A warehouse operator stores palletised goods in high racks and cannot find enough drivers for its night shifts. It needs an autonomous reach truck forklift that puts pallets away and fetches them unattended. Staff must also be able to sit in it and drive it by hand.

The operator owns its trucks and repairs them in its own workshop. Wearing parts must therefore come out with ordinary tools and be easy to buy again. Batteries are exchanged between shifts, and the charging room is 48 V.

The truck works indoors on dry, smooth concrete at 0 to 40 °C. People walk in the same aisles, so it must detect a 70 mm thick leg near the floor anywhere around it, and stop. It must also stop if its power fails. Pallets are 800 × 1,200 and 1,000 × 1,200 mm, with the 1,200 mm side along the forks.

This is a middle-priced product, at 120 a year. The maker is an industrial truck builder that cuts, forms, machines, welds, moulds and coats, with regular suppliers of castings, forgings, hydraulics, drives and electronics.

| Need | Target or limit |
|---|---|
| Payload, 600 mm load centre | 1,600 kg; 1,400 kg at full height |
| Lift height | 7 m |
| Reach travel | 485 mm |
| Height, mast lowered | 4,100 mm at most |
| Overall width | 1,850 mm at most |
| Turning aisle, larger pallet, 200 mm clearance | 3,500 mm at most |
| Mass with battery | 4,300 kg at most |
| Laden lifting speed | 0.25 m/s at least |
| Travel | 0.75 m/s automatic, 9 km/h by hand, at least |
| Laden stop from automatic speed | 0.5 m at most |
| Forward stability at full height and reach | 4% slope (ISO 22915-3) |
| Overhead guard openings | 150 mm at most (ISO 6055) |
| Fork mounting | ISO 2328 class II A |

---

**Where the weight hangs**

I start with the aisle. A counterbalanced truck keeps its fork face ahead of the front axle, say by 400 mm. With the larger pallet it would need 1,824 + √(1,600² + 500²) + 200 = 3,700 mm, which is too much. So I put the load wheels in two legs beside the pallet and draw the fork face back to 228 mm behind their axle. The aisle becomes 1,824 + √(972² + 500²) + 200 = 3,117 mm. The 1,824 mm runs from load axle to bumper, and the sum assumes that the drive wheel can turn through 90°.

Reach can come from a scissor behind the forks or from moving the whole mast. The scissor would carry the load 1,335 mm from the rails instead of 850 mm, 57% more bending at 7 m. I move the mast, on four rollers in channels inside the legs. The channels stand 968 mm apart, so an 800 mm pallet fits between them with 60 mm of side shift. The wider pallet rides above the legs.

At full reach the load centre is 857 mm ahead of the load axle: 1,600 × 0.857 = 1,371 kg m. I estimate 2,190 kg on the drive wheel of the empty truck, which gives 3,140 kg m over the 1,434 mm wheelbase. Moving about 1,400 kg of mast out by 485 mm costs 680 kg m. About 1,090 kg m remains, or 760 kg on the drive wheel. The battery, 780 kg, stands between cab and mast for this reason, and two steel slabs of 58 kg each lie under the cab floor.

**Seven metres from a mast under four**

A two-stage mast would need a stroke of about 3,470 mm plus a metre of overlap, so some 4.5 m when closed. Three stages fit. The main rams move 2,055 mm and the free-lift cylinders 1,420 mm, each doubled by chains. With the forks' 40 mm thickness and 10 mm under them, their top face reaches 2 × (2,055 + 1,420) + 50 = 7,000 mm. Rams of a round 2,050 mm would leave it 10 mm short.

The rails are rolled S355 channel, 152.4 × 50.8 × 12.7 mm. The load's moment is 1,600 × 9.81 × 0.85 = 13.3 kN m. Two rails of 111,300 mm³ each take it at 60 MPa, about 75 with forks and carriage, against a yield of 355, so fore and aft stiffness decides and not strength. I estimate 90 mm of forward bend at full height with 1,400 kg. The same section 100 mm deep has a third of the stiffness and would bend about 260 mm. Thick ties, stiff in torsion, hold the narrow mast against sideways sway.

The main rams carry twice the load, forks, carriage and inner stage, plus the middle stage: about 4,700 kg, or 46.1 kN. On two 45 mm rams that is 145 bar. The free lift needs about 119 bar, so it rises first from the same valve. Relief is at 190 bar. At 140 mm/s the rams take 27 l/min, and a 16 cm³ pump at 2,800 rpm can give 45. I place the free-lift cylinders behind the rails, not in the middle, to leave a view through the mast. Each main chain carries 10.7 kN against a strength of 66 kN.

The reach cylinder is 50/30. Taken as bare rod over its 1,175 mm extended length, a 25 mm rod buckles at 28 kN, below the 37 kN that relief pressure can push. A 30 mm rod holds 58 kN. Tilt needs about 12 kN m and its 63 mm cylinder gives 14.6 on a 277 mm arm. The fork frame is fixed to one 63.5 mm shaft, which slides in bronze bushes and swings with them. I estimate 8 kN of friction in side shift, against 13 kN from its cylinder.

**Driving, steering and stopping**

One steered wheel at the drive end does both jobs. The 6.4 kW motor stands still on a plate and only the 20:1 gearbox swivels below it, so no motor cable twists. Rolling 5,470 kg laden at 2% resistance takes 184 N m at the wheel; the drive gives 350 continuously and 890 at peak. Turning the wheel on the spot takes about 2,190 × 9.81 × 0.5 × 0.035 = 376 N m. The steering is rated at 380, too close to rely on, and peaks at 600, which covers so short a turn. The slewing bearing carries 21.5 kN on a static rating of 173; a sideways skid at friction 0.6 also tilts it, equal to about 70 kN in all.

A brake on the motor alone would leave the whole stop to one wheel, which unloads when the mast is out. So each load wheel has a 375 N m spring brake as well. Together they drag with 50 × 20 / 0.1715 + 2 × 375 / 0.1425 = 11.1 kN, or 2.0 m/s² laden. All three close when power fails.

**People, power and moving lines**

Five safety scanners look 136 to 180 mm above the floor: one at the drive end, one at each leg tip and one on each flank. A navigation scanner sits high on the outer mast, and a camera under the carriage finds the pallet. The driver sits sideways, to see both ways of travel. The stop circuit runs through two relays to the contactor, brakes and lowering valve, with no inverter in the path.

A 48 V, 465 Ah battery feeds two inverters on an aluminium plate on the bulkhead. A converter supplies 24 V to the controls, and a small interface board shares it out in the cabinet under the guard.

Hoses and cables must follow the reach through the 78 mm between the reach cylinder and the battery bed. An upright loop of 65 mm radius does not fit there. I use a two-link arm that folds flat. Up the mast the lines run over sheaves of 80 mm radius.

**Making, building and mending it**

At 120 a year, castings for the frame would not repay their patterns. Chassis, mast and carriage are cut plate, sawn section and rolled channel, MIG welded: S355 for the main load path, S235 for walls, covers and the bent mast ties. Bores that must line up are finished after welding. Welded channels never come out quite straight, so each is straightened and gauged, and its rollers are picked from five grades 0.5 mm apart. The motor hood is vacuum formed, and the console, steering cowl and tank are rotationally moulded, because those tools are cheap. Forks, cylinders, motors, gearbox, brakes and scanners are bought.

The chassis is welded and painted first. Load wheels, hydraulics, electrics and the bench-built drive unit follow, then cab and battery. The nested mast rolls into the legs from the front, and forks and backrest go on last. For service, four screws free the seat together with the hood and open the motor bay. To change the battery, its two pins move over into lugs on the mast carriage, and the reach draws it 485 mm out from under the deck.

**Check against the brief**

- Payload: rails, chains and cylinders carry it by calculation; a load test is still to come. Each fork bends at 800 × 9.81 × 600 / 26,667 = 177 MPa, so its steel must yield above 530 for ISO 2330's triple test load.
- Lift height: 7,000 mm, met.
- Reach: 485 mm, met.
- Lowered height: 3,712 mm of 4,100 over the beacon, met.
- Width: 1,649 mm of 1,850 over the flank scanners, met.
- Aisle: 3,117 mm of 3,500, met.
- Mass: planned at 3,500 kg. The pieces add up to about 3,870 kg, still under the limit; to be weighed.
- Laden lift: 0.28 m/s against 0.25, met.
- Travel: 0.83 m/s automatic with the mast in and down, and 10.7 km/h by hand, above 0.75 and 9, met. With the mast reached out or raised, the truck must creep.
- Stop: 0.33 m with the mast in, half of it in 0.2 s of response; 0.5 m is allowed. I estimate 0.38 m with the free lift up, where the drive wheel may slide; to be tested.
- Stability: estimated to tip at 5.7% with 1,400 kg, if the truck weighs the 3,870 kg of its pieces; to be tested. With 1,600 kg it would be 4.2%, which is why the rating falls with height.
- Guard: openings of 139 mm between slats and 141 mm behind the front beam, below 150, met.
- Fork mounting: 407 mm over the bars, to class II A, met.
- Supply: 48 V, met. Battery exchange, leg detection, the stop on power failure and work at 0 to 40 °C: to be tested. A pallet lowered into the scan planes would hide a leg ahead of it, so the controls must keep its underside above 180 mm in travel.
- Wearing parts: partly met. Tyres, bearings, rollers and chains can be bought again, but tyres and bushes need a press to change, and the rollers sit tight on welded stubs. I therefore sell load wheels with tyre and bearings already pressed on, and chain sheaves with their bushes; the drive rim must come with its tyre too. For rollers and the other bushes screw pullers come with the truck; they are still to be tried, first on a mast roller and the large pivot bushes.
- Cost: not costed; the parts list has to be priced before release.

The mast is the weak spot. It is softer sideways than forwards, and I expect the raised load to move about 230 mm on a 6% side slope, or 270 mm with full side shift. Sideways tipping with that sway is still to be worked out; if it fails, the mast ties must be thicker. The worst weld at its root, at 85 MPa and FAT 90, should last 2 × (90 / 85)³ = 2.4 million rated lifts, and belongs on the inspection list.

design.py (build123d, millimetres) builds the pieces and their assembly, and ends with product, the parts list, where each made piece names the folder of its shop programs. Its other words: bodies: what moves as one, the first standing still; joins: how the copies of a body hold; joints: a tree, each at 0 in the pose drawn; stops: copies that meet at the end of a range; loops: pins that close a linkage; couples: gears, screws, belts and cables; rolls: how it runs on the floor; cables: drawn only; order: each copy with the way it comes from, and how far; show: about six seconds of the product at work; set: formed after fitting; along: threaded on before the wire is fixed; carries: the load of its use; yearly: how many are made in a year; spec: the ratings, loads, sizes and flows of such a product; drives: what moves each axis; tools: tool points with their payload; unit: two parts of one bought reducer or screw. Part 1 of 7:

FILE: design.py
"""Autonomous side-seated reach truck: 1.6 t, three-stage mast, 7 m lift, 485 mm reach.

x runs across the truck, y along the forks from the crown of the drive end, z up from the floor.
Plates of a weldment share its datum: the truck's for the chassis, the closed mast's for the
stages, the underside of the forks for the carriage. Turned and bought parts stand on their own axis.
"""
import math
from functools import cache

from build123d import *


# Worked figures, for 1,600 kg at 600 mm (1,400 kg at full height)
#   oil: free lift 119 bar, so it rises before the main rams at 145 bar; tilt 143 bar; relief 190 bar; 27 l/min; the cylinders take 11 l of the tank's 17
#   chains: 10.7 kN each on 66 kN; rails 75 MPa; rollers 15 kN on the carriage and 27 kN on the reach tracks, which they press with 705 MPa; forks 180 MPa
#   drive wheel: 2,190 kg empty, 1,770 kg laden, 760 kg laden and reached out
#   at full height and reach the mast bends 90 mm and the truck tips on a 5.7% slope; with 1,600 kg, 102 mm and 4.2%; ISO 22915-3 asks for 4%
#   mast root: the worst weld, a cheek's on the cross beam, has about 85 MPa and lasts some 3 million rated lifts at FAT 90
#   spring brakes: 50 N m on the motor and 375 N m in each load wheel drag with 11.1 kN; with the mast in and the forks low no wheel needs friction over 0.56, laden or empty, either way
#   laden stops at friction 0.6, 0.2 s of response counted: 2.05 m/s2, 0.33 m from the automatic 0.83 m/s and 2.7 m from top speed; with the free lift right up, 1.6 m/s2 and 0.38 m from 0.83 m/s;
#   reached out, 1.3 m/s2 and 0.09 m from 0.3 m/s; from the creep of 0.15 m/s, 0.04 m, which the bumper takes up
#   pedals: 545 mm from the cushion's edge with the seat slid forward and set low

# ---- stock plate
T2, T3, T5, T6, T8, T10, T12, T16, T19, T25, T38, T50, T76, T101 = 1.9, 3.04, 4.76, 6.35, 7.94, 9.53, 12.7, 15.88, 19.05, 25.4, 38.1, 50.8, 76.2, 101.6
CLEAR = {3: 3.4, 4: 4.5, 5: 5.5, 6: 6.6, 8: 9, 10: 11, 12: 13.5}  # clearance holes; tapped holes stand at their major diameter
PITCH = {3: 0.5, 4: 0.7, 5: 0.8, 6: 1, 8: 1.25, 10: 1.5, 12: 1.75, 16: 2}
RIVET_HOLE = 7  # for M5 rivet nuts in the mouldings
ROOT_GAP = 0.1  # of butt welds along a curved edge
RELIEF_D = 7  # in inside corners of torch-cut plates
EDGE_BREAK = 0.3  # on the cut edges of plates that a hand meets

# ---- plan of the body: crown, a short flat, corner, side; s runs along it from the middle, + to the right
HALF_W, CROWN_R, CORNER_R, CROWN_FLAT, CROWN_ANGLE = 620, 1650, 145, 16, math.radians(17.79)
S_CROWN = CROWN_R * CROWN_ANGLE
S_CORNER = S_CROWN + CROWN_FLAT
S_SIDE = S_CORNER + CORNER_R * (math.pi / 2 - CROWN_ANGLE)
CORNER_X = HALF_W - CORNER_R
CORNER_Y = CROWN_R - (CROWN_R - CORNER_R) * math.cos(CROWN_ANGLE) + CROWN_FLAT * math.sin(CROWN_ANGLE)
CROWN_FLAT_X = CORNER_X - (CROWN_R - CORNER_R) * math.sin(CROWN_ANGLE)
S_POST = S_SIDE + 30  # front edge of the guard posts
POST_Y = CORNER_Y + S_POST - S_SIDE
WALL_X = HALF_W - T8  # inside of the side walls

# ---- chassis
BELLY_Z, SKIRT_TOP, SILL_Z, WALL_TOP, WALL_END = 75, 245, 495, 1300, 1040
BELLY_TOP, FOOT_TOP = BELLY_Z + T50, BELLY_Z + T25  # of the chassis floor and of the mast's foot plate
SWEEP = (-76, 830, 45)  # the wall's rising edge: where it starts, its radius, its last slope
LEFT_SWEEP = (540, 330, 40)
HIP_Z, HIP_SWEEP, HIP_START, HIP_CORNER = 682, (0, 380, 39), -75, 70
HIP_EDGE_R = 0.5  # on the edges that the driver leans against
BULK_Y, DECK_Z, BAY_END = 650, 1095, 957
BULK_FRONT = BULK_Y + T19
LEG_X, LEG_W, LEG_H, LEG_WALL, LEG_Z, LEG_START, LEG_END = 535, 101.6, 203.2, 9.525, 70, 450, 1810
LEG_OUT, LEG_TOP = LEG_X + LEG_W, LEG_Z + LEG_H
BED_TOP = LEG_TOP + T10
FLOOR_Z, FLOOR_EDGE, MAT = 482, -124, 5
FLOOR_POSTS = [(-530, 230), (-290, 110), (-490, 600), (-290, 600)]
WEIGHT_X, WEIGHT_Y, WEIGHTS = (-585, -255), (145, 395), 2  # counterweights under the floor
FENDER_X, FENDER_OUT, FENDER_Y, FENDER_LOW, FENDER_TOP = 583, 762, 1490, 295, 355
LEG_TUBE_END = FENDER_Y - T25
SIDE_RAIL_Z, SIDE_RAIL_W = 100, 25  # under the plane of the flank scanners
BUMPER_Z, BUMPER_H, BUMPER_D, BUMPER_R, BUMPER_S = 132, 56, 175, 800, 455  # a crescent, deepest at the crown, where it leads the scanner's hood by 55
BUMPER_HOLE = 7  # for M6, coarse series of ISO 273, so that all five screws find the rolled skirt's threads
HOOD_TOP, HOOD_LEFT, HOOD_RIGHT, HOOD_WALL, HOOD_INSET, HOOD_DRAFT = 785, -122, 570, 4, 20, 3
SEAT_PLATE_TOP = HOOD_TOP - HOOD_WALL
SEAT_X, SEAT_Y = 210, 365
ROTO_WALL = 5
COWL_Y, COWL_W, WHEEL_AT, WHEEL_SLOPE = 345, 260, (-285, 1327), 37
CONSOLE_Y, CONSOLE_END, CONSOLE_LOW, CONSOLE_TOP = 635, 860, 1215, 1295  # the screen on its end stays over the 25 of ISO 13854 from the drawn-in mast
FLUTE_X, FLUTE_Z, FLUTE_R, FLUTE_DEPTH = (-20, 260), (1145, 1245), 16, 4  # in the console's face beside the seat
DECK_TOP = DECK_Z + T6
SCANNER_Y, SCANNER_TOP, SCANNER_HALF = -60, 360, 75

# ---- guard and control cabinet
GUARD_TOP, ROOF_END, ROOF_SIDE_Z = 2200, 800, 1875
SLAT_Y, SLAT_PITCH, SLAT_H, SLATS = 245, 158, 63.5, 4  # no opening is wider than the 150 of ISO 6055
GRIP_S, GRIP_Z = (578, 672), (1580, 2005)
ROOF_X = 563
ROOF_START = CORNER_Y - math.sqrt((CORNER_R - T16) ** 2 - (ROOF_X + T10 - CORNER_X) ** 2)
CABINET_Y, CABINET_D, CABINET_Z, CABINET_H = 650, 150, 1745, 330
CABINET_BACK = CABINET_Y + CABINET_D - T5
CABINET_X = ROOF_X - T10
DISPLAY_AT, DISPLAY_W, DISPLAY_H = (-166, 1897), 146, 112
BOARD_W, BOARD_H, BOARD_T, BOARD_LIFT = 160, 100, 1.6, 10
BOARD_SOCKETS = {"supply": (58, 40), "truck": (52, -40), "computer": (-56, 40), "safety": (-56, -40), "radio": (-64, 24)}
BOARD_HOLES = [(u, v) for u in (-75, 75) for v in (-45, 45)]

# ---- drive unit
DRIVE_Y, WHEELBASE, DRIVE_WHEEL_D, DRIVE_WHEEL_W = 215, 1434, 343, 140
AXLE_Z = DRIVE_WHEEL_D / 2
LAY_X, HELICAL_RATIO, BEVEL_RATIO = -92, 3.2, 6.25
RING_Z, RING_H, SLEW_H, SLEW_BORE, SLEW_D = 375, 28, 35, 160, 295
REGISTER_H, SPIGOT_H, PILOT_PLAY = 3, 5, 0.05  # the ring gear centres the bearing's outer ring, the spacer its inner one
SLEW_Z = RING_Z + RING_H - REGISTER_H
WEB_TOP = SLEW_Z + SLEW_H + T5
DRIVE_TOP = WEB_TOP + T25
WEB_X = (-215 - T25, 250)
MODULE, RING_TEETH, PINION_TEETH, BACKLASH = 3, 110, 21, 0.2
PINION_X, PINION_Z, PINION_H = MODULE * (RING_TEETH + PINION_TEETH) / 2, RING_Z + 1, 27
SLEW_OUTER_PCD, SLEW_INNER_PCD, RING_PCD, RING_BORE, SPIGOT_D = 270, 184, 200, 130, 100
RING_ANGLES = (-110, -70, -25, 25, 70, 110)
MOTOR_H, BRAKE_H, BRAKE_D, STEER_PILOT, RIM_DISC = 235, 60, 186, 50, 16
INDEX_R, INDEX_PITCH, INDEX_TIP = 155.5, 1, RING_Z + RING_H + 7  # M12 x 1 barrel to IEC 60947-5-2

# ---- load wheels
LOAD_Y, LOAD_WHEEL_D, LOAD_WHEEL_W, HUB_D, WHEEL_GAP = DRIVE_Y + WHEELBASE, 285, 110, 226, 4
AXLE_SHIMS = 2  # a pack on the side away from the brake, made up to suit the welded cheeks
LOAD_Z, LOAD_X = LOAD_WHEEL_D / 2, LEG_X + T12 + AXLE_SHIMS + WHEEL_GAP
CHEEK_X = LOAD_X + LOAD_WHEEL_W + WHEEL_GAP
AXLE_D, BEARING_D, BEARING_W = 50, 110, 27  # bearing 6310
POCKET_D, POCKET_FLOOR = (132, 200), 68  # a ring in the hub's outer face takes the brake
WHEEL_BRAKE_D, WHEEL_BRAKE_PCD, BRAKE_CARRIER_T = (135, 197), 166, 15
WHEEL_BRAKE_L = LOAD_WHEEL_W + WHEEL_GAP - POCKET_FLOOR

# ---- hydraulic unit and battery
BRACKET_W, BRACKET_D = 230, 256
PUMP_X, PUMP_Y, BRACKET_TOP, MOUNT_H, MOUNT_R = 440, 300, 390, 30, 122
TANK_GAP, TANK_PAD = 7, (60, 30)  # foam pads, 10 thick when free, take up the scatter of moulding and welding and the tank's growth
TANK_X, TANK_Y, TANK_TOP = (WEB_X[1] + T25 + TANK_GAP, LEG_X - TANK_GAP), 455, 580
WEIR_X, WEIR_TOP, DOWN_PIPE_Z = (372, 398), 205, 160  # a fold in the floor parts the return oil from the suction
BATTERY_W, BATTERY_D, BATTERY_H = 1216, 283, 784
STRIP_X, STRIP_W, STRIP_T, TONGUE_END = 583, 50, 6, LEG_TUBE_END - 10
BATTERY_Y, BATTERY_Z = BULK_FRONT + 4 + BATTERY_D / 2, BED_TOP + STRIP_T
LOCK_X, DRAW_X, LOCK_Y, LOCK_HOLE, LOCK_EDGE, TRAY_LUG_T, TRAY_HOLE = 510, 450, 990, 12.1, 24, 24, 14

# ---- mast: rolled channel, all open toward the middle
RAIL_D, RAIL_W, RAIL_WALL, RAIL_GAP = 152.4, 50.8, 12.7, 3.2
RAIL_FRONT = 1332
RAIL_Y, RAIL_MID = RAIL_FRONT - RAIL_D, RAIL_FRONT - RAIL_D / 2
OUTER_X = 300  # backs of the channels
MIDDLE_X = OUTER_X - RAIL_W - RAIL_GAP
INNER_X = MIDDLE_X - RAIL_W - RAIL_GAP
CARRIAGE_X = INNER_X - RAIL_W - RAIL_GAP
OUTER_TOP, MIDDLE_FOOT, MIDDLE_TOP, INNER_FOOT, INNER_TOP = 3420, 105, 3600, 130, 3625
BASE_Y, TIE_Y, TIE_H, OUTER_TIES = 1027, 964, 125, (1900, 3270)
TIE_T, TIE_BEND_R, CROWN_T, LOWER_TIE_T = T25, 38, T38, T101  # the ties' stiffness in torsion keeps the raised mast from swaying sideways
BRACE_X, BRACE_Y, BRACE_Z = 214.5, TIE_Y + TIE_T + 4, 2050
CROWN_Y, CROWN_Z, CROWN_H = 978, 3430, 115
RAM_X, RAM_Y, RAM_D, RAM_BORE, RAM_ROD, RAM_TOP = 250, RAIL_Y - 45, 63.5, 50, 45, 3415
FREE_X, FREE_D, FREE_BORE, FREE_ROD, FREE_FOOT, FREE_TOP, CROSSHEAD_Z = 168, 54, 45, 36, 480, 2085, 2145
BRACKET_Z, LOWER_TIE_Z, UPPER_TIE_Z = FREE_FOOT - T25, 890, 1950
SHEAVE_R, SHEAVE_W, SHEAVE_PIN, SHEAVE_X, SHEAVE_Z = 50, 32, 35, 210, 3560
HOSE_R, HOSE_RIM, HOSE_SHEAVE_W, KEEPER_GAP, SLEEVE_D = 80, 90, 36, 2, 44
CHAIN_KEEPER_R, KEEPER_SIDE, KEEPER_H = SHEAVE_R + 11, 3, 15  # 7 over a sheave's flanges, where the chain is 15 deep
CROWN_EAR, SHEAVE_LUG_TOP = SHEAVE_Z + 38, SHEAVE_Z + 34
HOSE_SHEAVE_Y = CROWN_Y + CROWN_T + 1
CHAIN_Y = HOSE_SHEAVE_Y + HOSE_SHEAVE_W + 1 + SHEAVE_W / 2
SHEAVE_LUG_Y = CHAIN_Y + SHEAVE_W / 2 + 1
FREE_CHAIN_X, FREE_HOSE_X, FOOT_HALF, LUG_NOTCH = 112, 77, 126, (44, 1260)
CAMERA_NOTCH, ANCHOR_NOTCH = (140, 1308), (135, 1207)  # in the feet of the mast
COLLAR_Z, ANCHOR_L, ANCHOR_SPARE, NUT_H, SPLIT_PIN_Z = 3300, 105, 45, 10.8, -99
ROLLER_D, ROLLER_W, ROLLER_BORE, ROLLER_HUB_W = 126.2, 34, 50, 23  # the middle one of five grades, 0.5 apart
STUB_D, STUB_SHOULDER, STUB_L, PAD_SHIMS, SIDE_PAD_D, PAD_PLAY = 35, 5, 35, 1, 48, 0.5
MIDDLE_ROLLERS, INNER_ROLLERS, CARRIAGE_ROLLERS = (190, 1290), (215, 1470), (195, 700)  # at full lift each stage's upper pair stands at the top tie of the stage round it
NAV_Y, NAV_Z = TIE_Y - 97, 3360

REACH, MAIN_STROKE, FREE_STROKE, SHIFT, TILT_UP, TILT_DOWN, CAMERA_RISE = 485, 2055, 1420, 60, 4, 2, 165
REACH_OUT, MAIN_OUT, FORK_LOW = 85, 1220, 10
FORK_Z = FORK_LOW + 2 * FREE_STROKE + 2 * MAIN_OUT

# ---- reach carriage
TRACK_Z, REACH_ROLLERS, BEAM_START, BEAM_END, BEAM_TOP = 172, (825, 1310), 785, 1345, 230
BOX_TOP, BOX_DRAIN = 205, (385, 1150)  # a closed box on each side takes the mast's moment from its cheek to the side beam
BEAM_X = LEG_X - RAIL_W - RAIL_GAP
REACH_Z, REACH_PINS, PIN_D, EYE_W, EYE_BORE = 165, (450, 1225), 25, 30, 28  # each eye has a wrapped bush to ISO 3547
LUG_X = EYE_W / 2 + 0.5
PIN_GRIP = 2 * (LUG_X + T16)

# ---- hose arm: two links that fold flat under the battery carry the hoses and cables over the reach; drawn with the mast in
TRACK_WAY_X, BEAM_WAY_X, LOOP_X, LOOP_R = 130, 375, -300, 65  # where they leave the bulkhead, enter the cross beam and turn back; their bend radius
ARM_INSET, ARM_LUG_L, ARM_LUG_W, LINK_W = 24, 47.5, 44, 76  # each pin lies so far inside its bend that the hoses keep their length
ARM_FLOAT, ARM_HEAD_T = 0.3, 5  # of a pin; it turns in a flanged bush of these sizes
ARM_BORE = 20  # shaft diameter
ARM_OD = 23  # housing bore
ARM_L = 21.5  # length in all, flange included
ARM_FLANGE = 30  # flange diameter
ARM_T = 1.5  # flange thickness
ARM_CH = 1.2  # length of the lead-in outside
REAR_LANE, FRONT_LANE = BULK_FRONT + ARM_LUG_L + ARM_INSET, BASE_Y - REACH_OUT - ARM_LUG_L - ARM_INSET
ARM_ROOT, ARM_ELBOW, ARM_END = (TRACK_WAY_X - ARM_INSET, REAR_LANE - ARM_INSET), (LOOP_X + ARM_INSET, FRONT_LANE - ARM_INSET), (BEAM_WAY_X - ARM_INSET, FRONT_LANE + ARM_INSET)
LINK_EDGE, REAR_LINK_Z = LINK_W / 2 - ARM_INSET, 202
FRONT_LINK_Z = REAR_LINK_Z + ARM_T
SADDLE_W, SADDLE_H, SADDLE_T, SADDLE_WINDOW, SADDLE_BOLTS = 72, 34, 12, (46, 27, 6), [(-29, 0), (29, 0)]

# ---- fork carriage: heights from the underside of the forks; bars to ISO 2328 class II A
PIVOT_Y, PIVOT_Z, SHAFT_D, SHAFT_SEAT, PIVOT_BUSH_D, PIVOT_BOSS_R = 1395, 700, 63.5, 63.55, 78, 58
BUSH_FLANGE_D, BUSH_FLANGE_T, GREASE_GROOVE = 88, 14, (4, 1.5)  # groove: width and depth
PLATE_Y, BACK_Y, PLATE_FRONT, PLATE_FOOT, SHELF_Z = 1212, 1230, 1320, 130, 410
TILT_PINS = ((1255, 370), (1362, 165))
ARM_X, SHIFT_Z = CARRIAGE_X + 1, 580
BAR_FRONT, BAR_LOW, BAR_SPAN, BAR_H, BAR_HALF, LOW_BAR_HALF = 1466, 76, 407, 88.9, 480, 410
BAR_BACK = BAR_FRONT - T19 - T25
LIP_W, LIP_FLANK, HOOK_DEPTH, HOOK_PLAY, HOOK_LIFT = 16, 20, 13, 0.5, 1  # the lip at its edge, its flank's angle; play behind the lip and in height
NOTCH_W, NOTCH_DEPTH, NOTCH_R, NOTCHES = 16, 13, 5, 11
LOW_BAR_Z, TOP_BAR_Z, WINDOW_Z, WINDOW_HALF = BAR_LOW + 20, 375, (165, 390), 255
PAD_Y, PAD_Z = BAR_BACK - T6 - T19, (94, 210)
END_X = LOW_BAR_HALF - T25
FORK_X, FORK_W, FORK_T, FORK_L, NOTCH_PITCH = 320, 100, 40, 1150, 80
BACKREST_Z, BACKREST_TOP, BACKREST_BAR_Z, BACKREST_PITCH, FLAT_T, FLAT_W = 370, 1425, 890, 192, 9.525, 50.8
BACKREST_Y = BAR_FRONT - FLAT_W / 2
GUIDE_X, GUIDE_Z, GUIDE_D, GUIDE_T, CAMERA_Z = 80, 150, 69.85, 30, -130
GUIDE_Y = PAD_Y - GUIDE_T / 2
CAMERA_BAR_HALF, CAMERA_WHEEL_D, CAMERA_HUB_W, CAMERA_RIDE = 104, 64, 20, 8  # wheels keep the bar that far off the floor

UP, DOWN, RIGHT, LEFT, FORE, AFT = (0, 0, 1), (0, 0, -1), (1, 0, 0), (-1, 0, 0), (0, 1, 0), (0, -1, 0)
SIDES = (1, -1)
CUT = Mode.SUBTRACT


# ================================================================ places
def at(x, y, z, way=UP):
    """A place whose own z points that way; its own y is up, or along the forks if that way is up."""
    way = Vector(way).normalized()
    return Location(Plane((x, y, z), x_dir=(1, 0, 0) if abs(way.Z) > 0.999 else Vector(UP).cross(way), z_dir=way))


def on(place, spots, lift=0):
    """Places on a unit's face."""
    return [place * Pos(u, v, lift) for u, v in spots]


def turned_over(places):
    return [p * Rot(180, 0, 0) for p in places]


def corners(u, v):
    return [(a * u, b * v) for a in SIDES for b in SIDES]


def circle_of(diameter, angles):
    return [(diameter / 2 * math.cos(math.radians(a)), diameter / 2 * math.sin(math.radians(a))) for a in angles]


def both_sides(x, width, stage=Pos()):
    """An upright piece that is drawn on the right, and its twin on the left."""
    return [stage, stage * Pos(-2 * x - width, 0, 0)]


def both_ways(z, height, stage=Pos()):
    """A piece that is drawn on the right, and its twin turned over on the left."""
    return [stage, stage * Pos(0, 0, 2 * z + height) * Rot(0, 180, 0)]


def station(s, inset=0.0):
    """The point of the body's plan at s, inset from the outer face, and the outward direction there."""
    side, s = math.copysign(1, s), abs(s)
    if s <= S_CROWN:
        a = s / CROWN_R
        x, y = CROWN_R * math.sin(a), CROWN_R * (1 - math.cos(a))
    elif s <= S_CORNER:
        a, run = CROWN_ANGLE, (s - S_CROWN) / CROWN_FLAT * CROWN_FLAT_X
        x, y = CROWN_R * math.sin(a) + run, CROWN_R * (1 - math.cos(a)) + (s - S_CROWN) * math.sin(a)
    else:
        a = CROWN_ANGLE + (min(s, S_SIDE) - S_CORNER) / CORNER_R
        x, y = CORNER_X + CORNER_R * math.sin(a), CORNER_Y - CORNER_R * math.cos(a) + max(s - S_SIDE, 0)
    out = Vector(side * math.sin(a), -math.cos(a), 0)
    return Vector(side * x, y, 0) - out * inset, out


def on_body(s, z, proud=0):
    point, out = station(s, -proud)
    return at(point.X, point.Y, z, out)


def side_s(y):
    return S_SIDE + y - CORNER_Y


MIDDLE, INNER, CARRIAGE = Pos(0, 0, MAIN_OUT), Pos(0, 0, 2 * MAIN_OUT), Pos(0, 0, FORK_Z)
DRIVE = Pos(0, DRIVE_Y, 0)
TWELVE = range(0, 360, 30)

# drive unit
WHEEL_HUB = at(-20, DRIVE_Y, AXLE_Z, RIGHT)
WHEEL_STUDS = circle_of(100, range(18, 360, 72))
WHEEL_SCREWS = on(WHEEL_HUB, WHEEL_STUDS, RIM_DISC)
RING_SCREWS = on(DRIVE, circle_of(RING_PCD, RING_ANGLES), RING_Z + 12)
SLEW_OUTER_SCREWS = on(DRIVE, circle_of(SLEW_OUTER_PCD, TWELVE), SLEW_Z + SLEW_H - 10.8)
SLEW_INNER_SCREWS = on(DRIVE, circle_of(SLEW_INNER_PCD, TWELVE), DRIVE_TOP - 11)
MOTOR_BOLTS, BRAKE_BOLTS, STEER_BOLTS = corners(85, 85), circle_of(170, (90, 210, 330)), corners(30, 30)
MOTOR_SCREWS = on(DRIVE, MOTOR_BOLTS, DRIVE_TOP + 14)
BRAKE_SCREWS = on(DRIVE, BRAKE_BOLTS, DRIVE_TOP + MOTOR_H + BRAKE_H)
STEER_MOTOR = at(PINION_X, DRIVE_Y, DRIVE_TOP)
STEER_SCREWS = turned_over(on(STEER_MOTOR, STEER_BOLTS, -T25))
WEB_BOLTS = (90, 150, 280, 340)
DRIVE_SCREWS = [at(x + T25 / 2, y, DRIVE_TOP) for x in WEB_X for y in WEB_BOLTS]
INDEX_SWITCH, INDEX_SCREW = at(0, DRIVE_Y + INDEX_R, DRIVE_TOP), at(0, DRIVE_Y + INDEX_R, RING_Z + RING_H)  # the switch sees the head when the wheel is straight

# hydraulic unit
PUMP_MOTOR = at(PUMP_X, PUMP_Y, BRACKET_TOP + MOUNT_H)
MOUNT_SPOTS, PUMP_BOLTS = circle_of(2 * MOUNT_R, (45, 135, 225, 315)), [(0, -53), (0, 53)]
PUMP_MOUNTS = on(PUMP_MOTOR, MOUNT_SPOTS, -MOUNT_H)
MOUNT_SCREWS = on(PUMP_MOTOR, MOUNT_SPOTS, 12)
PUMP_SCREWS = turned_over(on(PUMP_MOTOR, PUMP_BOLTS, -14))
FILTER, FILLER = at(345, 522, TANK_TOP), at(480, 530, TANK_TOP)
FILTER_BOLTS = circle_of(84, (90, 210, 330))
FILTER_SCREWS = on(FILTER, FILTER_BOLTS, 6)
CLAMP_X = 415
CLAMP_SCREWS = [at(CLAMP_X, BULK_Y - T3, TANK_TOP + z, AFT) for z in (30, 55)]
TANK_PADS = [at(TANK_X[0] - TANK_GAP, 550, 168, RIGHT), at(LEG_X, 550, 168, LEFT),  # on the web and the leg, and inside the clamp
             at(CLAMP_X, TANK_Y + 55, TANK_TOP + TANK_GAP, DOWN) * Rot(0, 0, 90), at(CLAMP_X, TANK_Y - TANK_GAP, TANK_TOP - 48, FORE) * Rot(0, 0, 90)]

# units on the bulkhead: place, half spacing of the screws
HEAT_PLATE_X, HEAT_PLATE_Z = (-100, 265), (470, 705)
INVERTERS = [at(x, BULK_Y - T12, 588, AFT) for x in (-8, 172)]
INVERTER_BOLTS = corners(72, 104)
INVERTER_SCREWS = [p for unit in INVERTERS for p in on(unit, INVERTER_BOLTS, 8)]
VALVE_BLOCK, VALVE_BOLTS = at(130, BULK_Y, 330, AFT), corners(88, 40)
VALVE_SCREWS = on(VALVE_BLOCK, VALVE_BOLTS, 10)
STEER_DRIVER, CONVERTER = at(-115, BULK_Y, 340, AFT), at(-390, BULK_Y, 380, AFT)
CONTACTOR, FUSE = at(330, BULK_Y, 668, AFT), at(505, BULK_Y, 672, AFT)
BATTERY_PLUG, HORN, JUNCTION = at(530, BULK_Y, 940, AFT), at(-125, BULK_Y, 148, AFT), at(-390, BULK_Y, 220, AFT)
MODULE_BOLTS, SMALL_BOLTS, HORN_BOLTS = [(-66, 0), (66, 0)], [(-42, 0), (42, 0)], [(-54, 0), (54, 0)]
BULKHEAD_SCREWS = (on(HORN, HORN_BOLTS, 4) + on(JUNCTION, MODULE_BOLTS, 4) + on(STEER_DRIVER, MODULE_BOLTS, 4) + on(CONVERTER, MODULE_BOLTS, 4)
                   + on(CONTACTOR, SMALL_BOLTS, 4) + on(FUSE, SMALL_BOLTS, 4) + on(BATTERY_PLUG, SMALL_BOLTS, 4))
BUFFER_L = BEAM_START - REACH_OUT - BULK_FRONT
BUFFERS = [at(s * (BEAM_X - T25 / 2), BULK_FRONT, TRACK_Z, FORE) for s in SIDES]
LEG_WAY_Z, TRACK_SLOT, BEAM_SLOT = 235, (45, 25, 12), (45, 17, 12)
SLOT_GROMMET, BEAM_GROMMET, SWITCH_GROMMET = at(TRACK_WAY_X, BULK_Y, 236, AFT), at(BEAM_WAY_X, BASE_Y, 228, AFT), at(-190, BULK_Y, 254, AFT)
LEAD_GROMMET, LEAD_SLOT = at(530, BULK_Y, 1047, AFT), (55, 32, 20)
CAP_GROMMETS = [at(s * (LEG_X + LEG_W / 2), LEG_START, LEG_WAY_Z, AFT) for s in SIDES]
END_GROMMETS = [at(s * (LEG_X + CHEEK_X + T12) / 2, FENDER_Y, LEG_WAY_Z + 12, FORE) for s in SIDES]

# cab
FLOOR_SCREWS = [at(x, y, FLOOR_Z + T6) for x, y in FLOOR_POSTS]
PEDALS = [at(-465, y, FLOOR_Z + T6) for y in (330, 490)]
PEDAL_BOLTS = [(0, -50), (0, 50)]
PEDAL_SCREWS = [p for pedal in PEDALS for p in on(pedal, PEDAL_BOLTS, 4)]
KICK_X = -545
KICK_SCREWS = [at(KICK_X + 28, BULK_Y - T3, z, AFT) for z in (560, 760, 960)]
SEAT, SEAT_BOLTS = at(SEAT_X, SEAT_Y, HOOD_TOP), corners(120, 135)
SEAT_SCREWS = turned_over(on(SEAT, SEAT_BOLTS, -HOOD_WALL - T10))
SEAT_PLATE_SCREWS = [at(x, BULK_Y - T10, 838, AFT) for x in (80, 200, 320, 440)]
COWL_SCREWS = [at(-HALF_W, COWL_Y + COWL_W / 2 + u, 1170 + v, LEFT) for u, v in corners(80, 85)]
STEERING_UNIT = Pos(WHEEL_AT[0], COWL_Y + COWL_W / 2, WHEEL_AT[1]) * Rot(0, WHEEL_SLOPE, 0)
STEERING_BOLTS = circle_of(84, (60, 180, 300))
STEERING_SCREWS = on(STEERING_UNIT, STEERING_BOLTS, 5)
CONSOLE_SCREWS = [at(x, y, DECK_Z, DOWN) for x in (-500, 0, 400) for y in (700, 800)]
ARMREST, ARMREST_BOLTS = at(190, 712, CONSOLE_TOP), [(-175, 0), (175, 0)]
ARMREST_SCREWS = on(ARMREST, ARMREST_BOLTS, 5)
SCREEN_T = 6
SCREEN_SCREWS = [at(x, CONSOLE_END + SCREEN_T, z, FORE) for x, z in ((-200, 1160), (90, 1160), (380, 1160), (380, 1245), (90, 1245))]
STOP_STATIONS = [at(s * HALF_W, 300, 1195, (s, 0, 0)) for s in SIDES]
STATION_BOLTS = [(0, -85), (0, 85)]
STATION_SCREWS = [p for box in STOP_STATIONS for p in on(box, STATION_BOLTS, 4)]
DRIVER_STOP, DRIVER_STOP_BOLTS = at(120, 802, CONSOLE_TOP) * Rot(0, 0, 90), [(0, -44), (0, 44)]
HOOD_LEAN = math.tan(math.radians(HOOD_DRAFT))
GRILLES = [at(HOOD_LEFT + (z - SILL_Z) * HOOD_LEAN, 355, z, (-1, 0, HOOD_LEAN)) for z in (570, 694)]
FANS, FAN_BOLTS, FAN_FLANGE = turned_over([p * Pos(0, 0, -HOOD_WALL) for p in GRILLES]), corners(52.5, 52.5), 5
FAN_SCREWS, FAN_NUTS = [p for grille in GRILLES for p in on(grille, FAN_BOLTS)], [p for fan in FANS for p in on(fan, FAN_BOLTS, FAN_FLANGE)]

# battery: two pins lock its tray to the bed; moved to the inner holes, they couple it to the drawn-in mast, whose reach pulls it out
BATTERY = Pos(0, BATTERY_Y, BATTERY_Z)
LOCK_PINS = [at(s * LOCK_X, LOCK_Y, BATTERY_Z + TRAY_LUG_T) for s in SIDES]
STRIP_SCREWS = [at(s * STRIP_X, y, BATTERY_Z - 1.5) for s in SIDES for y in range(700, 1421, 240)]

# rivet nuts, on the outer faces of the mouldings
TANK_NUTS, STEERING_NUTS, ARMREST_NUTS = on(FILTER, FILTER_BOLTS), on(STEERING_UNIT, STEERING_BOLTS), on(ARMREST, ARMREST_BOLTS)
COWL_NUTS = [p * Pos(0, 0, -T8) for p in COWL_SCREWS] + STEERING_NUTS
CONSOLE_NUTS = [p * Pos(0, 0, -T6) for p in CONSOLE_SCREWS] + ARMREST_NUTS + [p * Pos(0, 0, -SCREEN_T) for p in SCREEN_SCREWS] + on(DRIVER_STOP, DRIVER_STOP_BOLTS)

# sensors on the body
SAFETY_SCANNER, SCANNER_BOLTS = at(0, SCANNER_Y, SCANNER_TOP), corners(32, 30)
SCANNER_SCREWS = on(SAFETY_SCANNER, SCANNER_BOLTS, T5)
BUMPER_SCREWS = [on_body(s, BUMPER_Z + 10, 10) for s in (-400, -200, 0, 200, 400)]
LEG_SENSORS, LEG_SENSOR_BOLTS = [at(s * (FENDER_OUT + T12), 1540, 200, (s, 0, 0)) for s in SIDES], [(-20, 66), (20, 66)]
LEG_SENSOR_SCREWS = [p for box in LEG_SENSORS for p in on(box, LEG_SENSOR_BOLTS, 4)]
SIDE_SCANNER_X, SIDE_SCANNER_Y, SIDE_SCANNER_BOLTS = 722, LEG_END + 20, [(-25, 0), (25, 0)]  # ahead of the legs, so that each sees across both
SIDE_SCANNERS = [at(s * SIDE_SCANNER_X, SIDE_SCANNER_Y, FENDER_LOW - T6) for s in SIDES]
SIDE_SCANNER_SCREWS = [p for unit in SIDE_SCANNERS for p in on(unit, SIDE_SCANNER_BOLTS, T6)]
AXLES, AXLE_BOLTS = [at(s * (CHEEK_X + T12), LOAD_Y, LOAD_Z, (s, 0, 0)) for s in SIDES], [(0, -35), (0, 35)]
AXLE_SCREWS = [p for axle in AXLES for p in on(axle, AXLE_BOLTS, 8)]
HUBS = [at(s * LOAD_X, LOAD_Y, LOAD_Z, (s, 0, 0)) for s in SIDES]
WHEEL_BEARINGS = [hub * Pos(0, 0, z) for hub in HUBS for z in (0, LOAD_WHEEL_W - BEARING_W)]
WHEEL_BRAKES = [hub * Pos(0, 0, POCKET_FLOOR) * Rot(0, 0, -45 * s) for hub, s in zip(HUBS, SIDES)]  # turned so that a driver reaches each screw past the outer cheek
ROTOR_BOLTS, STATOR_BOLTS = circle_of(WHEEL_BRAKE_PCD, (45, 135, 225, 315)), circle_of(WHEEL_BRAKE_PCD, (15, 60, 120, 165))
ROTOR_SCREWS = turned_over([p for brake in WHEEL_BRAKES for p in on(brake, ROTOR_BOLTS, -POCKET_FLOOR)])
STATOR_SCREWS = [p for brake in WHEEL_BRAKES for p in on(brake, STATOR_BOLTS, WHEEL_BRAKE_L + T12)]
BRAKE_GROMMETS = [brake * Pos(0, WHEEL_BRAKE_PCD / 2, WHEEL_BRAKE_L + T12) for brake in WHEEL_BRAKES]
STOP_Y = REACH_ROLLERS[1] + REACH - REACH_OUT + ROLLER_D / 2 + 2
STOP_SCREWS = [at(s * (LEG_X - RAIL_WALL - T25), (STOP_Y + LEG_END) / 2, TRACK_Z + z, (-s, 0, 0)) for s in SIDES for z in (-25, 25)]

# cabinet
COMPUTER, SAFETY_UNIT, RADIO = (at(x, CABINET_BACK, 1930, AFT) for x in (-395, 30, 440))
COMPUTER_BOLTS = corners(125, 60)
CABINET_UNIT_SCREWS = on(COMPUTER, COMPUTER_BOLTS, 4) + on(SAFETY_UNIT, MODULE_BOLTS, 4) + on(RADIO, MODULE_BOLTS, 4)
BOARD = at(235, CABINET_BACK - BOARD_LIFT, 1930, AFT)
STANDOFFS, BOARD_SCREWS = on(BOARD, BOARD_HOLES, -BOARD_LIFT), on(BOARD, BOARD_HOLES, BOARD_T)
LID_SCREWS = [at(x, CABINET_Y - T2, z, AFT) for x in (-510, -170, 170, 510) for z in (CABINET_Z + 22, CABINET_Z + CABINET_H - 22)]
CABINET_SCREWS = [at(s * (ROOF_X + T10), CABINET_Y + y, z, (s, 0, 0)) for s in SIDES for y, z in ((35, 1905), (115, 1905), (115, 2040))]
DISPLAY = at(DISPLAY_AT[0], CABINET_Y - T2, DISPLAY_AT[1], AFT)
DISPLAY_BOLTS = corners(DISPLAY_W / 2 - 7, DISPLAY_H / 2 - 7)
DISPLAY_SCREWS = turned_over(on(DISPLAY, DISPLAY_BOLTS, -T2))
CABINET_WAY = at(515, CABINET_Y + 80, CABINET_Z + CABINET_H)
ANTENNA = at(400, CABINET_Y + 105, CABINET_Z + CABINET_H)
SIGNAL_LAMPS, SIGNAL_LAMP_BOLTS = [at(s * (ROOF_X + T10), 330, 2135, (s, 0, 0)) for s in SIDES], [(-35, 0), (35, 0)]
SIGNAL_LAMP_SCREWS = turned_over([p for lamp in SIGNAL_LAMPS for p in on(lamp, SIGNAL_LAMP_BOLTS, -T10)])

# mast
REACH_STUBS = [at(s * BEAM_X, y, TRACK_Z, (s, 0, 0)) for s in SIDES for y in REACH_ROLLERS]
MIDDLE_STUBS = [at(s * MIDDLE_X, RAIL_MID, z + MAIN_OUT, (s, 0, 0)) for s in SIDES for z in MIDDLE_ROLLERS]
INNER_STUBS = [at(s * INNER_X, RAIL_MID, z + 2 * MAIN_OUT, (s, 0, 0)) for s in SIDES for z in INNER_ROLLERS]
CARRIAGE_STUBS = [at(s * CARRIAGE_X, RAIL_MID, z + FORK_Z, (s, 0, 0)) for s in SIDES for z in CARRIAGE_ROLLERS]
STUBS = REACH_STUBS + MIDDLE_STUBS + INNER_STUBS + CARRIAGE_STUBS
ROLLERS = [stub * Pos(0, 0, STUB_SHOULDER) for stub in STUBS]
MAIN_PINS = [MIDDLE * at(s * SHEAVE_X, CROWN_Y, SHEAVE_Z, FORE) for s in SIDES]
MAIN_PIN_GRIP = SHEAVE_LUG_Y + T12 - CROWN_Y
CROSSHEAD_TOP = CROSSHEAD_Z + FREE_STROKE + 2 * MAIN_OUT
CROSSHEAD = [at(0, RAM_Y, CROSSHEAD_TOP, (s, 0, 0)) for s in SIDES]
CROSSHEAD_GRIP, CROSSHEAD_D, FREE_EYE_W, FREE_EYE_D = FREE_X + 19.2, 34.925, 38, 54
CROSSHEAD_SCREWS = [at(s * FREE_X, RAM_Y, CROSSHEAD_TOP + CROSSHEAD_D / 2 + 10) for s in SIDES]
SLEEVE_L = 2 * FREE_HOSE_X - HOSE_SHEAVE_W - 1
SLEEVE_SCREW = at(0, RAM_Y - CROSSHEAD_D / 2 - 6, CROSSHEAD_TOP, AFT)
CHAIN_SHEAVES = [p * Pos(0, 0, CHAIN_Y - CROWN_Y - SHEAVE_W / 2) for p in MAIN_PINS] + [p * Pos(0, 0, FREE_CHAIN_X - SHEAVE_W / 2) for p in CROSSHEAD]
HOSE_SHEAVES = [p * Pos(0, 0, HOSE_SHEAVE_Y - CROWN_Y) for p in MAIN_PINS] + [p * Pos(0, 0, FREE_HOSE_X - HOSE_SHEAVE_W / 2) for p in CROSSHEAD]
# chain anchors: x, y, underside and thickness of the plate, and the thread left above it to set the chain by
ANCHOR_SEATS = [(SHEAVE_X + SHEAVE_R, CHAIN_Y, COLLAR_Z, T25, ANCHOR_SPARE), (SHEAVE_X - SHEAVE_R, CHAIN_Y, BRACKET_Z + 2 * MAIN_OUT, T25, 0),
                (FREE_CHAIN_X, RAM_Y - SHEAVE_R, UPPER_TIE_Z + 2 * MAIN_OUT, T76, 0), (FREE_CHAIN_X, RAM_Y + SHEAVE_R, PLATE_FOOT + FORK_Z, T25, ANCHOR_SPARE)]
ANCHORS = [at(s * x, y, z + t + spare) * Rot(0, 0, 0 if y == CHAIN_Y else 90) for x, y, z, t, spare in ANCHOR_SEATS for s in SIDES]  # each pin lies along its sheave's axis
ANCHOR_NUTS = [at(s * x, y, z, DOWN) for x, y, z, _, _ in ANCHOR_SEATS for s in SIDES]
JAM_NUTS = [at(s * x, y, z + t) for x, y, z, t, spare in ANCHOR_SEATS if spare for s in SIDES]
CHECK_NUTS, SPLIT_PINS = [p * Pos(0, 0, NUT_H) for p in ANCHOR_NUTS], [p * at(6, 0, SPLIT_PIN_Z, RIGHT) for p in ANCHORS]
RAM_SCREWS = ([at(s * RAM_X, RAM_Y, BELLY_Z, DOWN) for s in SIDES] + [MIDDLE * at(s * RAM_X, RAM_Y, CROWN_Z + T38) for s in SIDES]
              + [INNER * at(s * FREE_X, RAM_Y, BRACKET_Z, DOWN) for s in SIDES])
MANIFOLD_X, MANIFOLD_Y, MANIFOLD_Z, MANIFOLD_W, MANIFOLD_H, MANIFOLD_T, PORT_PITCH = OUTER_X + T16, 1140, 565, 140, 120, 56, 34
PORT_Y = [MANIFOLD_Y + PORT_PITCH * (k - 1.5) for k in range(4)]
MANIFOLDS = [at(s * MANIFOLD_X, MANIFOLD_Y, MANIFOLD_Z, (s, 0, 0)) for s in SIDES]
MANIFOLD_BOLTS = [(-55, 0), (55, 0)]
MANIFOLD_SCREWS = [p for unit in MANIFOLDS for p in on(unit, MANIFOLD_BOLTS, MANIFOLD_T)]
CHEEK_WAY, CROSS_WAY, CHEEK_WAY_D = (PORT_Y[0], 310), (PORT_Y[0], 385), 32  # for the cables, and for the hose between the manifolds
CHEEK_GROMMETS = [at(s * MANIFOLD_X, *way, (s, 0, 0)) for s in SIDES for way in (CHEEK_WAY, CROSS_WAY)]
FEED_R, RAM_SPOT, RAM_WAY_D = 75, 28.5, 40  # each ram is fed by a hose in a half circle outside its cheek
G38_D, G38_PITCH, G38_STUD, G38_DEPTH = 16.66, 1.337, 12, 14  # G 3/8 port and stud to ISO 1179
RAM_COUPLING_L, MANIFOLD_COUPLING_L, HOSE_END_L = 100, 10, 47
RAM_COUPLINGS = [at(s * (RAM_X + RAM_SPOT), RAM_Y, MANIFOLD_Z + 2 * FEED_R, (s, 0, 0)) for s in SIDES]
MANIFOLD_COUPLINGS = [unit * Pos(0, 0, MANIFOLD_T) for unit in MANIFOLDS]
MAST_MODULE, HEIGHT_ENCODER, WIRE_OUTLET = at(-MANIFOLD_X, 1265, 780, LEFT), at(112, 1110, FOOT_TOP), (-42, 86)
MAST_UNIT_SCREWS = on(MAST_MODULE, [(0, -66), (0, 66)], 4) + on(HEIGHT_ENCODER, MODULE_BOLTS, 4)
TIE_SIDE = OUTER_X + TIE_T
LAMP_Z = OUTER_TIES[1] + 60
WORK_LAMPS = [at(s * TIE_SIDE, 1130, LAMP_Z, (s, 0, 0)) for s in SIDES]
LAMP_BOLTS = [(-42, 0), (42, 0)]
LAMP_SCREWS = [p for lamp in WORK_LAMPS for p in on(lamp, LAMP_BOLTS, 4)]
CARRIER_X, CARRIER_Y, CARRIER_FOOT = -TIE_SIDE - 14, 1215, 1240
CARRIER_SCREWS = [at(-TIE_SIDE - 4, CARRIER_Y, z + 25, LEFT) for z in OUTER_TIES]
GUARD_X = -160
HOSE_GUARD_SCREWS = [at(GUARD_X, TIE_Y - T6, OUTER_TIES[0] + z, AFT) for z in (30, 95)]
STATUS_LAMP, STATUS_LAMP_W, STATUS_LAMP_BOLTS = at(0, TIE_Y - T6, NAV_Z - 57, AFT), 140, [(-61, 0), (61, 0)]
LAMP_DRIVER, LAMP_DRIVER_W, LAMP_DRIVER_BOLTS = at(-166, TIE_Y, NAV_Z, AFT), 76, [(-19, 0), (19, 0)]
STATUS_SCREWS = on(STATUS_LAMP, STATUS_LAMP_BOLTS, 6) + on(LAMP_DRIVER, LAMP_DRIVER_BOLTS, 4)
NAV_SHELF_SCREWS = on(STATUS_LAMP, corners(80, 16))
NAV_SCANNER, NAV_BOLTS, NAV_HOOP_TOP, NAV_HOOP_R, NAV_HALF = at(0, NAV_Y, NAV_Z), corners(40, 35), 3600, 16, 92
NAV_SCREWS = turned_over(on(NAV_SCANNER, NAV_BOLTS, -T6))
BEACON, BEACON_BOLTS = at(0, NAV_Y, NAV_HOOP_TOP), [(-45, 0), (45, 0)]
BEACON_SCREWS = turned_over(on(BEACON, BEACON_BOLTS, -T6))
CYLINDER_PINS = ([at(-PIN_GRIP / 2, y, REACH_Z, RIGHT) for y in REACH_PINS] + [at(-PIN_GRIP / 2, y, z + FORK_Z, RIGHT) for y, z in TILT_PINS])
SAFE_SWITCH_L, SAFE_SWITCH_GAP, SAFE_SWITCH_BOLTS = 60, 8, [(-27, 0), (27, 0)]
STAGE_SWITCH = at(-172, RAIL_Y - SAFE_SWITCH_GAP - SAFE_SWITCH_L / 2, FOOT_TOP)  # sees the middle stage's foot while the main lift is in
REACH_SWITCH = at(-390, BASE_Y - REACH_OUT - SAFE_SWITCH_GAP - SAFE_SWITCH_L / 2, LEG_TOP) * Rot(0, 180, 0)  # under the bed; sees the cross beam while the mast is drawn in
SAFE_SWITCH_SCREWS = on(STAGE_SWITCH, SAFE_SWITCH_BOLTS, 4) + on(REACH_SWITCH, SAFE_SWITCH_BOLTS, 4)


# hose arm
def arm_pose(out):
    """How the rear and the front link lie when the mast has reached out so far."""
    root, elbow, end = Vector(ARM_ROOT), Vector(ARM_ELBOW), Vector(ARM_END)
    heading = lambda way: math.degrees(math.atan2(way.Y, way.X))
    rear, front, span = elbow - root, end - elbow, end + Vector(0, out) - root
    opening = math.degrees(math.acos((rear.length**2 + span.length**2 - front.length**2) / (2 * rear.length * span.length)))
    swing = heading(span) + opening - heading(rear)
    swung = rear.rotate(Axis.Z, swing)
    return Pos(root) * Rot(0, 0, swing) * Pos(-root), Pos(root + swung) * Rot(0, 0, heading(span - swung) - heading(front)) * Pos(-elbow)


REAR_LINK, FRONT_LINK = arm_pose(REACH_OUT)
ARM_PINS = [at(*ARM_ROOT, REAR_LINK_Z), REAR_LINK * at(*ARM_ELBOW, FRONT_LINK_Z), Pos(0, REACH_OUT, 0) * at(*ARM_END, FRONT_LINK_Z) * Rot(0, 0, 180)]  # under the links
ARM_SLEEVE_L = ARM_T + T25 + ARM_FLOAT
ARM_SCREWS = turned_over([pin * Pos(0, 0, -ARM_SLEEVE_L - ARM_HEAD_T) for pin in ARM_PINS])
REAR_SADDLES = [at(x, REAR_LANE, REAR_LINK_Z + T8) * Rot(0, 0, 90) for x in (30, -210)] + [at(LOOP_X, REAR_LANE + LOOP_R, REAR_LINK_Z + T8)]
FRONT_SADDLES = [at(x, FRONT_LANE, FRONT_LINK_Z + T8) * Rot(0, 0, 90) for x in (-170, 250)]
SADDLES = [REAR_LINK * p for p in REAR_SADDLES] + [FRONT_LINK * p for p in FRONT_SADDLES]
SADDLE_SCREWS = [p for saddle in SADDLES for p in on(saddle, SADDLE_BOLTS, SADDLE_H)]

# fork carriage
TILT_L = math.dist(*TILT_PINS)
TILT_PORTS, REACH_PORTS = (62, 135), (50, 150, 100 + REACH)  # from the barrel's pin; a pipe joins the last two

TILT_WAY = Vector(0, TILT_PINS[1][0] - TILT_PINS[0][0], TILT_PINS[1][1] - TILT_PINS[0][1]).normalized()
TILT_CYLINDER = CARRIAGE * Location(Plane((0, *TILT_PINS[0]), x_dir=RIGHT, z_dir=TILT_WAY))
REACH_CYLINDER = Location(Plane((0, REACH_PINS[0], REACH_Z), x_dir=LEFT, z_dir=FORE))
SHIFT_CYLINDER, SHIFT_BOLTS = at(ARM_X + T25, PIVOT_Y, SHIFT_Z, RIGHT), [(0, -40), (0, 40)]
SHIFT_SCREWS = on(SHIFT_CYLINDER, SHIFT_BOLTS, 10)
CARRIAGE_UNITS = [at(s * 74, 1268, PLATE_FOOT + T25) for s in SIDES]  # I/O module right, selector valve left
CARRIAGE_UNIT_BOLTS = [(0, -22), (0, 22)]
CARRIAGE_UNIT_SCREWS = turned_over([p for unit in CARRIAGE_UNITS for p in on(unit, CARRIAGE_UNIT_BOLTS, -T25)])
SLACK_Y, SLACK_Z, SLACK_SWITCH_BOLTS = 1240, 310, [(-14, 0), (14, 0)]
SLACK_SWITCHES = [at(s * (CARRIAGE_X - T25), SLACK_Y, SLACK_Z, (-s, 0, 0)) * Rot(0, 0, 90 - 90 * s) for s in SIDES]
SLACK_SWITCH_SCREWS = [p for switch in SLACK_SWITCHES for p in on(switch, SLACK_SWITCH_BOLTS, 10)]
GUIDES, GUIDE_BOLTS = [at(s * GUIDE_X, PAD_Y, GUIDE_Z, AFT) for s in SIDES], [(-21, 0), (21, 0)]
GUIDE_SLEEVES = [p for guide in GUIDES for p in on(guide, GUIDE_BOLTS, GUIDE_T)]
GUIDE_SCREWS = [p * Pos(0, 0, 1.5) for p in GUIDE_SLEEVES]
CAMERA, CAMERA_BOLTS = at(0, GUIDE_Y - 10, CAMERA_Z + T6), [(-25, 0), (25, 0)]
CAMERA_RODS = [at(s * GUIDE_X, GUIDE_Y, CAMERA_Z + T6) for s in SIDES]
CAMERA_WHEELS = [at(s * CAMERA_BAR_HALF, GUIDE_Y, CAMERA_Z - CAMERA_RIDE + CAMERA_WHEEL_D / 2, (s, 0, 0)) for s in SIDES]
CAMERA_AXLES = [p * Pos(0, 0, CAMERA_HUB_W) for p in CAMERA_WHEELS]
CAMERA_ROD_D, CAMERA_ROD_L, COLLAR_H = 12.7, GUIDE_Z + GUIDE_D / 2 - CAMERA_Z - T6, 10
ROD_COLLARS = [at(s * GUIDE_X, GUIDE_Y, GUIDE_Z - GUIDE_D / 2 - CAMERA_RISE - COLLAR_H) for s in SIDES]
COLLAR_SCREWS = [p * at(0, -CAMERA_ROD_D / 2 - 6, COLLAR_H / 2, AFT) for p in ROD_COLLARS]
WEAR_PAD_T = 6
WEAR_PAD_SCREWS = [at(x, PAD_Y + T19 + WEAR_PAD_T - 0.8, LOW_BAR_Z + BAR_H / 2, FORE) for x in (-175, 0, 175)]
CAMERA_SCREWS = turned_over(on(CAMERA, CAMERA_BOLTS, -T6) + [p * Pos(0, 0, -T6) for p in CAMERA_RODS])
PIVOT_BUSHES = [at(s * (ARM_X + T25), PIVOT_Y, PIVOT_Z, (s, 0, 0)) for s in SIDES]
NIPPLE = at(0, BUSH_FLANGE_D / 2, BUSH_FLANGE_T / 2, FORE)  # on top of a bush's flange
JOURNAL_NIPPLES = [at(s * (CARRIAGE_X - T25 / 2), PIVOT_Y, PIVOT_Z + PIVOT_BOSS_R) for s in SIDES]  # in the top edges of the carriage plates
PALLET_SWITCH, PALLET_SWITCH_BOLTS = at(0, BAR_BACK + T25 / 2, LOW_BAR_Z + BAR_H), [(-24, 0), (24, 0)]
PALLET_SWITCH_SCREWS = on(PALLET_SWITCH, PALLET_SWITCH_BOLTS, 4)
FORKS = [Pos(s * FORK_X, 0, 0) for s in SIDES]
BACKREST_SCREWS = [at(s * (BAR_HALF + FLAT_T), BAR_BACK + T25 / 2, TOP_BAR_Z + z, (s, 0, 0)) for s in SIDES for z in (22, 67)]
HOOK_TOP, LATCH_Y = BAR_LOW + BAR_SPAN + 27, BAR_FRONT - LIP_W / 2
NOTCH_X = [NOTCH_PITCH * (k - NOTCHES // 2) for k in range(NOTCHES)]
FIXTURE_HOLES = [at(x, BAR_FRONT, z + BAR_H / 2, FORE) for x in (-360, 0, 360) for z in (LOW_BAR_Z, TOP_BAR_Z)]  # hold the fork plate on the mill; the bars cover them
LIP_SLOPE = math.tan(math.radians(LIP_FLANK))


# ================================================================ sketches and features
def side(x):
    """Sketch plane of a plate that stands along the truck and grows toward +x."""
    return Plane.YZ.offset(x)


def across(y):
    """Sketch plane of a plate that stands across the truck and grows toward -y."""
    return Plane.XZ.offset(-y)


def level(z):
    return Plane.XY.offset(z)


def outline(plane, points):
    """A closed outline through (u, v), or (u, v, r) where the corner is rounded."""
    spots, turns = [Vector(p[:2]) for p in points], []
    for k, (point, spot) in enumerate(zip(points, spots)):
        back, forth = (spots[k - 1] - spot).normalized(), (spots[(k + 1) % len(spots)] - spot).normalized()
        radius, half = point[2] if len(point) > 2 else 0, math.radians(back.get_angle(forth)) / 2
        reach = radius / math.tan(half)
        turns.append((spot + back * reach, spot + (back + forth).normalized() * (radius / math.sin(half) - radius), spot + forth * reach) if radius else (spot,))
    with BuildSketch(plane) as sketch:
        with BuildLine():
            for before, turn in zip(turns[-1:] + turns, turns):
                if (turn[0] - before[-1]).length > 1e-6:
                    Line(before[-1], turn[0])
                if len(turn) == 3:
                    ThreePointArc(*turn)
        make_face()
    return sketch.sketch


def pane(plane, u0, u1, v0, v1, radius=0):
    return outline(plane, [(u0, v0, radius), (u1, v0, radius), (u1, v1, radius), (u0, v1, radius)])


def mirrored(points):
    """A half outline on the right, completed on the left."""
    return points + [(-p[0], *p[1:]) for p in reversed(points)]


def bent(plane, path, thickness, radius):
    """The section of a bent strip: its left face runs along the path, and each bend has that inside radius."""
    spots = [Vector(p) for p in path]
    ways = [(b - a).normalized() for a, b in zip(spots, spots[1:])]
    near, far = [], []
    for k, spot in enumerate(spots):
        before, after = ways[max(k - 1, 0)], ways[min(k, len(ways) - 1)]
        turn, mean = before.cross(after).Z, before + after
        other = spot + Vector(mean.Y, -mean.X) * (thickness / (1 + before.dot(after)))
        radii = (0, 0) if abs(turn) < 1e-9 else (radius, radius + thickness) if turn > 0 else (radius + thickness, radius)
        near.append((spot.X, spot.Y, radii[0]))
        far.append((other.X, other.Y, radii[1]))
    return outline(plane, near + far[::-1])


def section(points):
    """The half section (r, z) of a turned part."""
    return outline(Plane.XZ, points)


def sleeve(outer, bore, length, edge=0.5):
    r, b = outer / 2, bore / 2
    return section([(b, edge), (b + edge, 0), (r - edge, 0), (r, edge), (r, length - edge), (r - edge, length), (b + edge, length), (b, length - edge)])


def block(x0, x1, y0, y1, z0, z1, mode=Mode.ADD):
    with Locations(((x0 + x1) / 2, (y0 + y1) / 2, (z0 + z1) / 2)):
        Box(abs(x1 - x0), abs(y1 - y0), abs(z1 - z0), mode=mode)


def rounds(diameter, z0, z1, places=((0, 0),), mode=Mode.ADD):
    """A cylinder from z0 to z1 along each place's own z."""
    with Locations(*[(p if isinstance(p, Location) else Pos(*p)) * Pos(0, 0, (z0 + z1) / 2) for p in places]):
        Cylinder(diameter / 2, abs(z1 - z0), mode=mode)


def holes(diameter, places, reach=60):
    """Through holes along each place's own z."""
    rounds(diameter, -reach, reach, places, CUT)
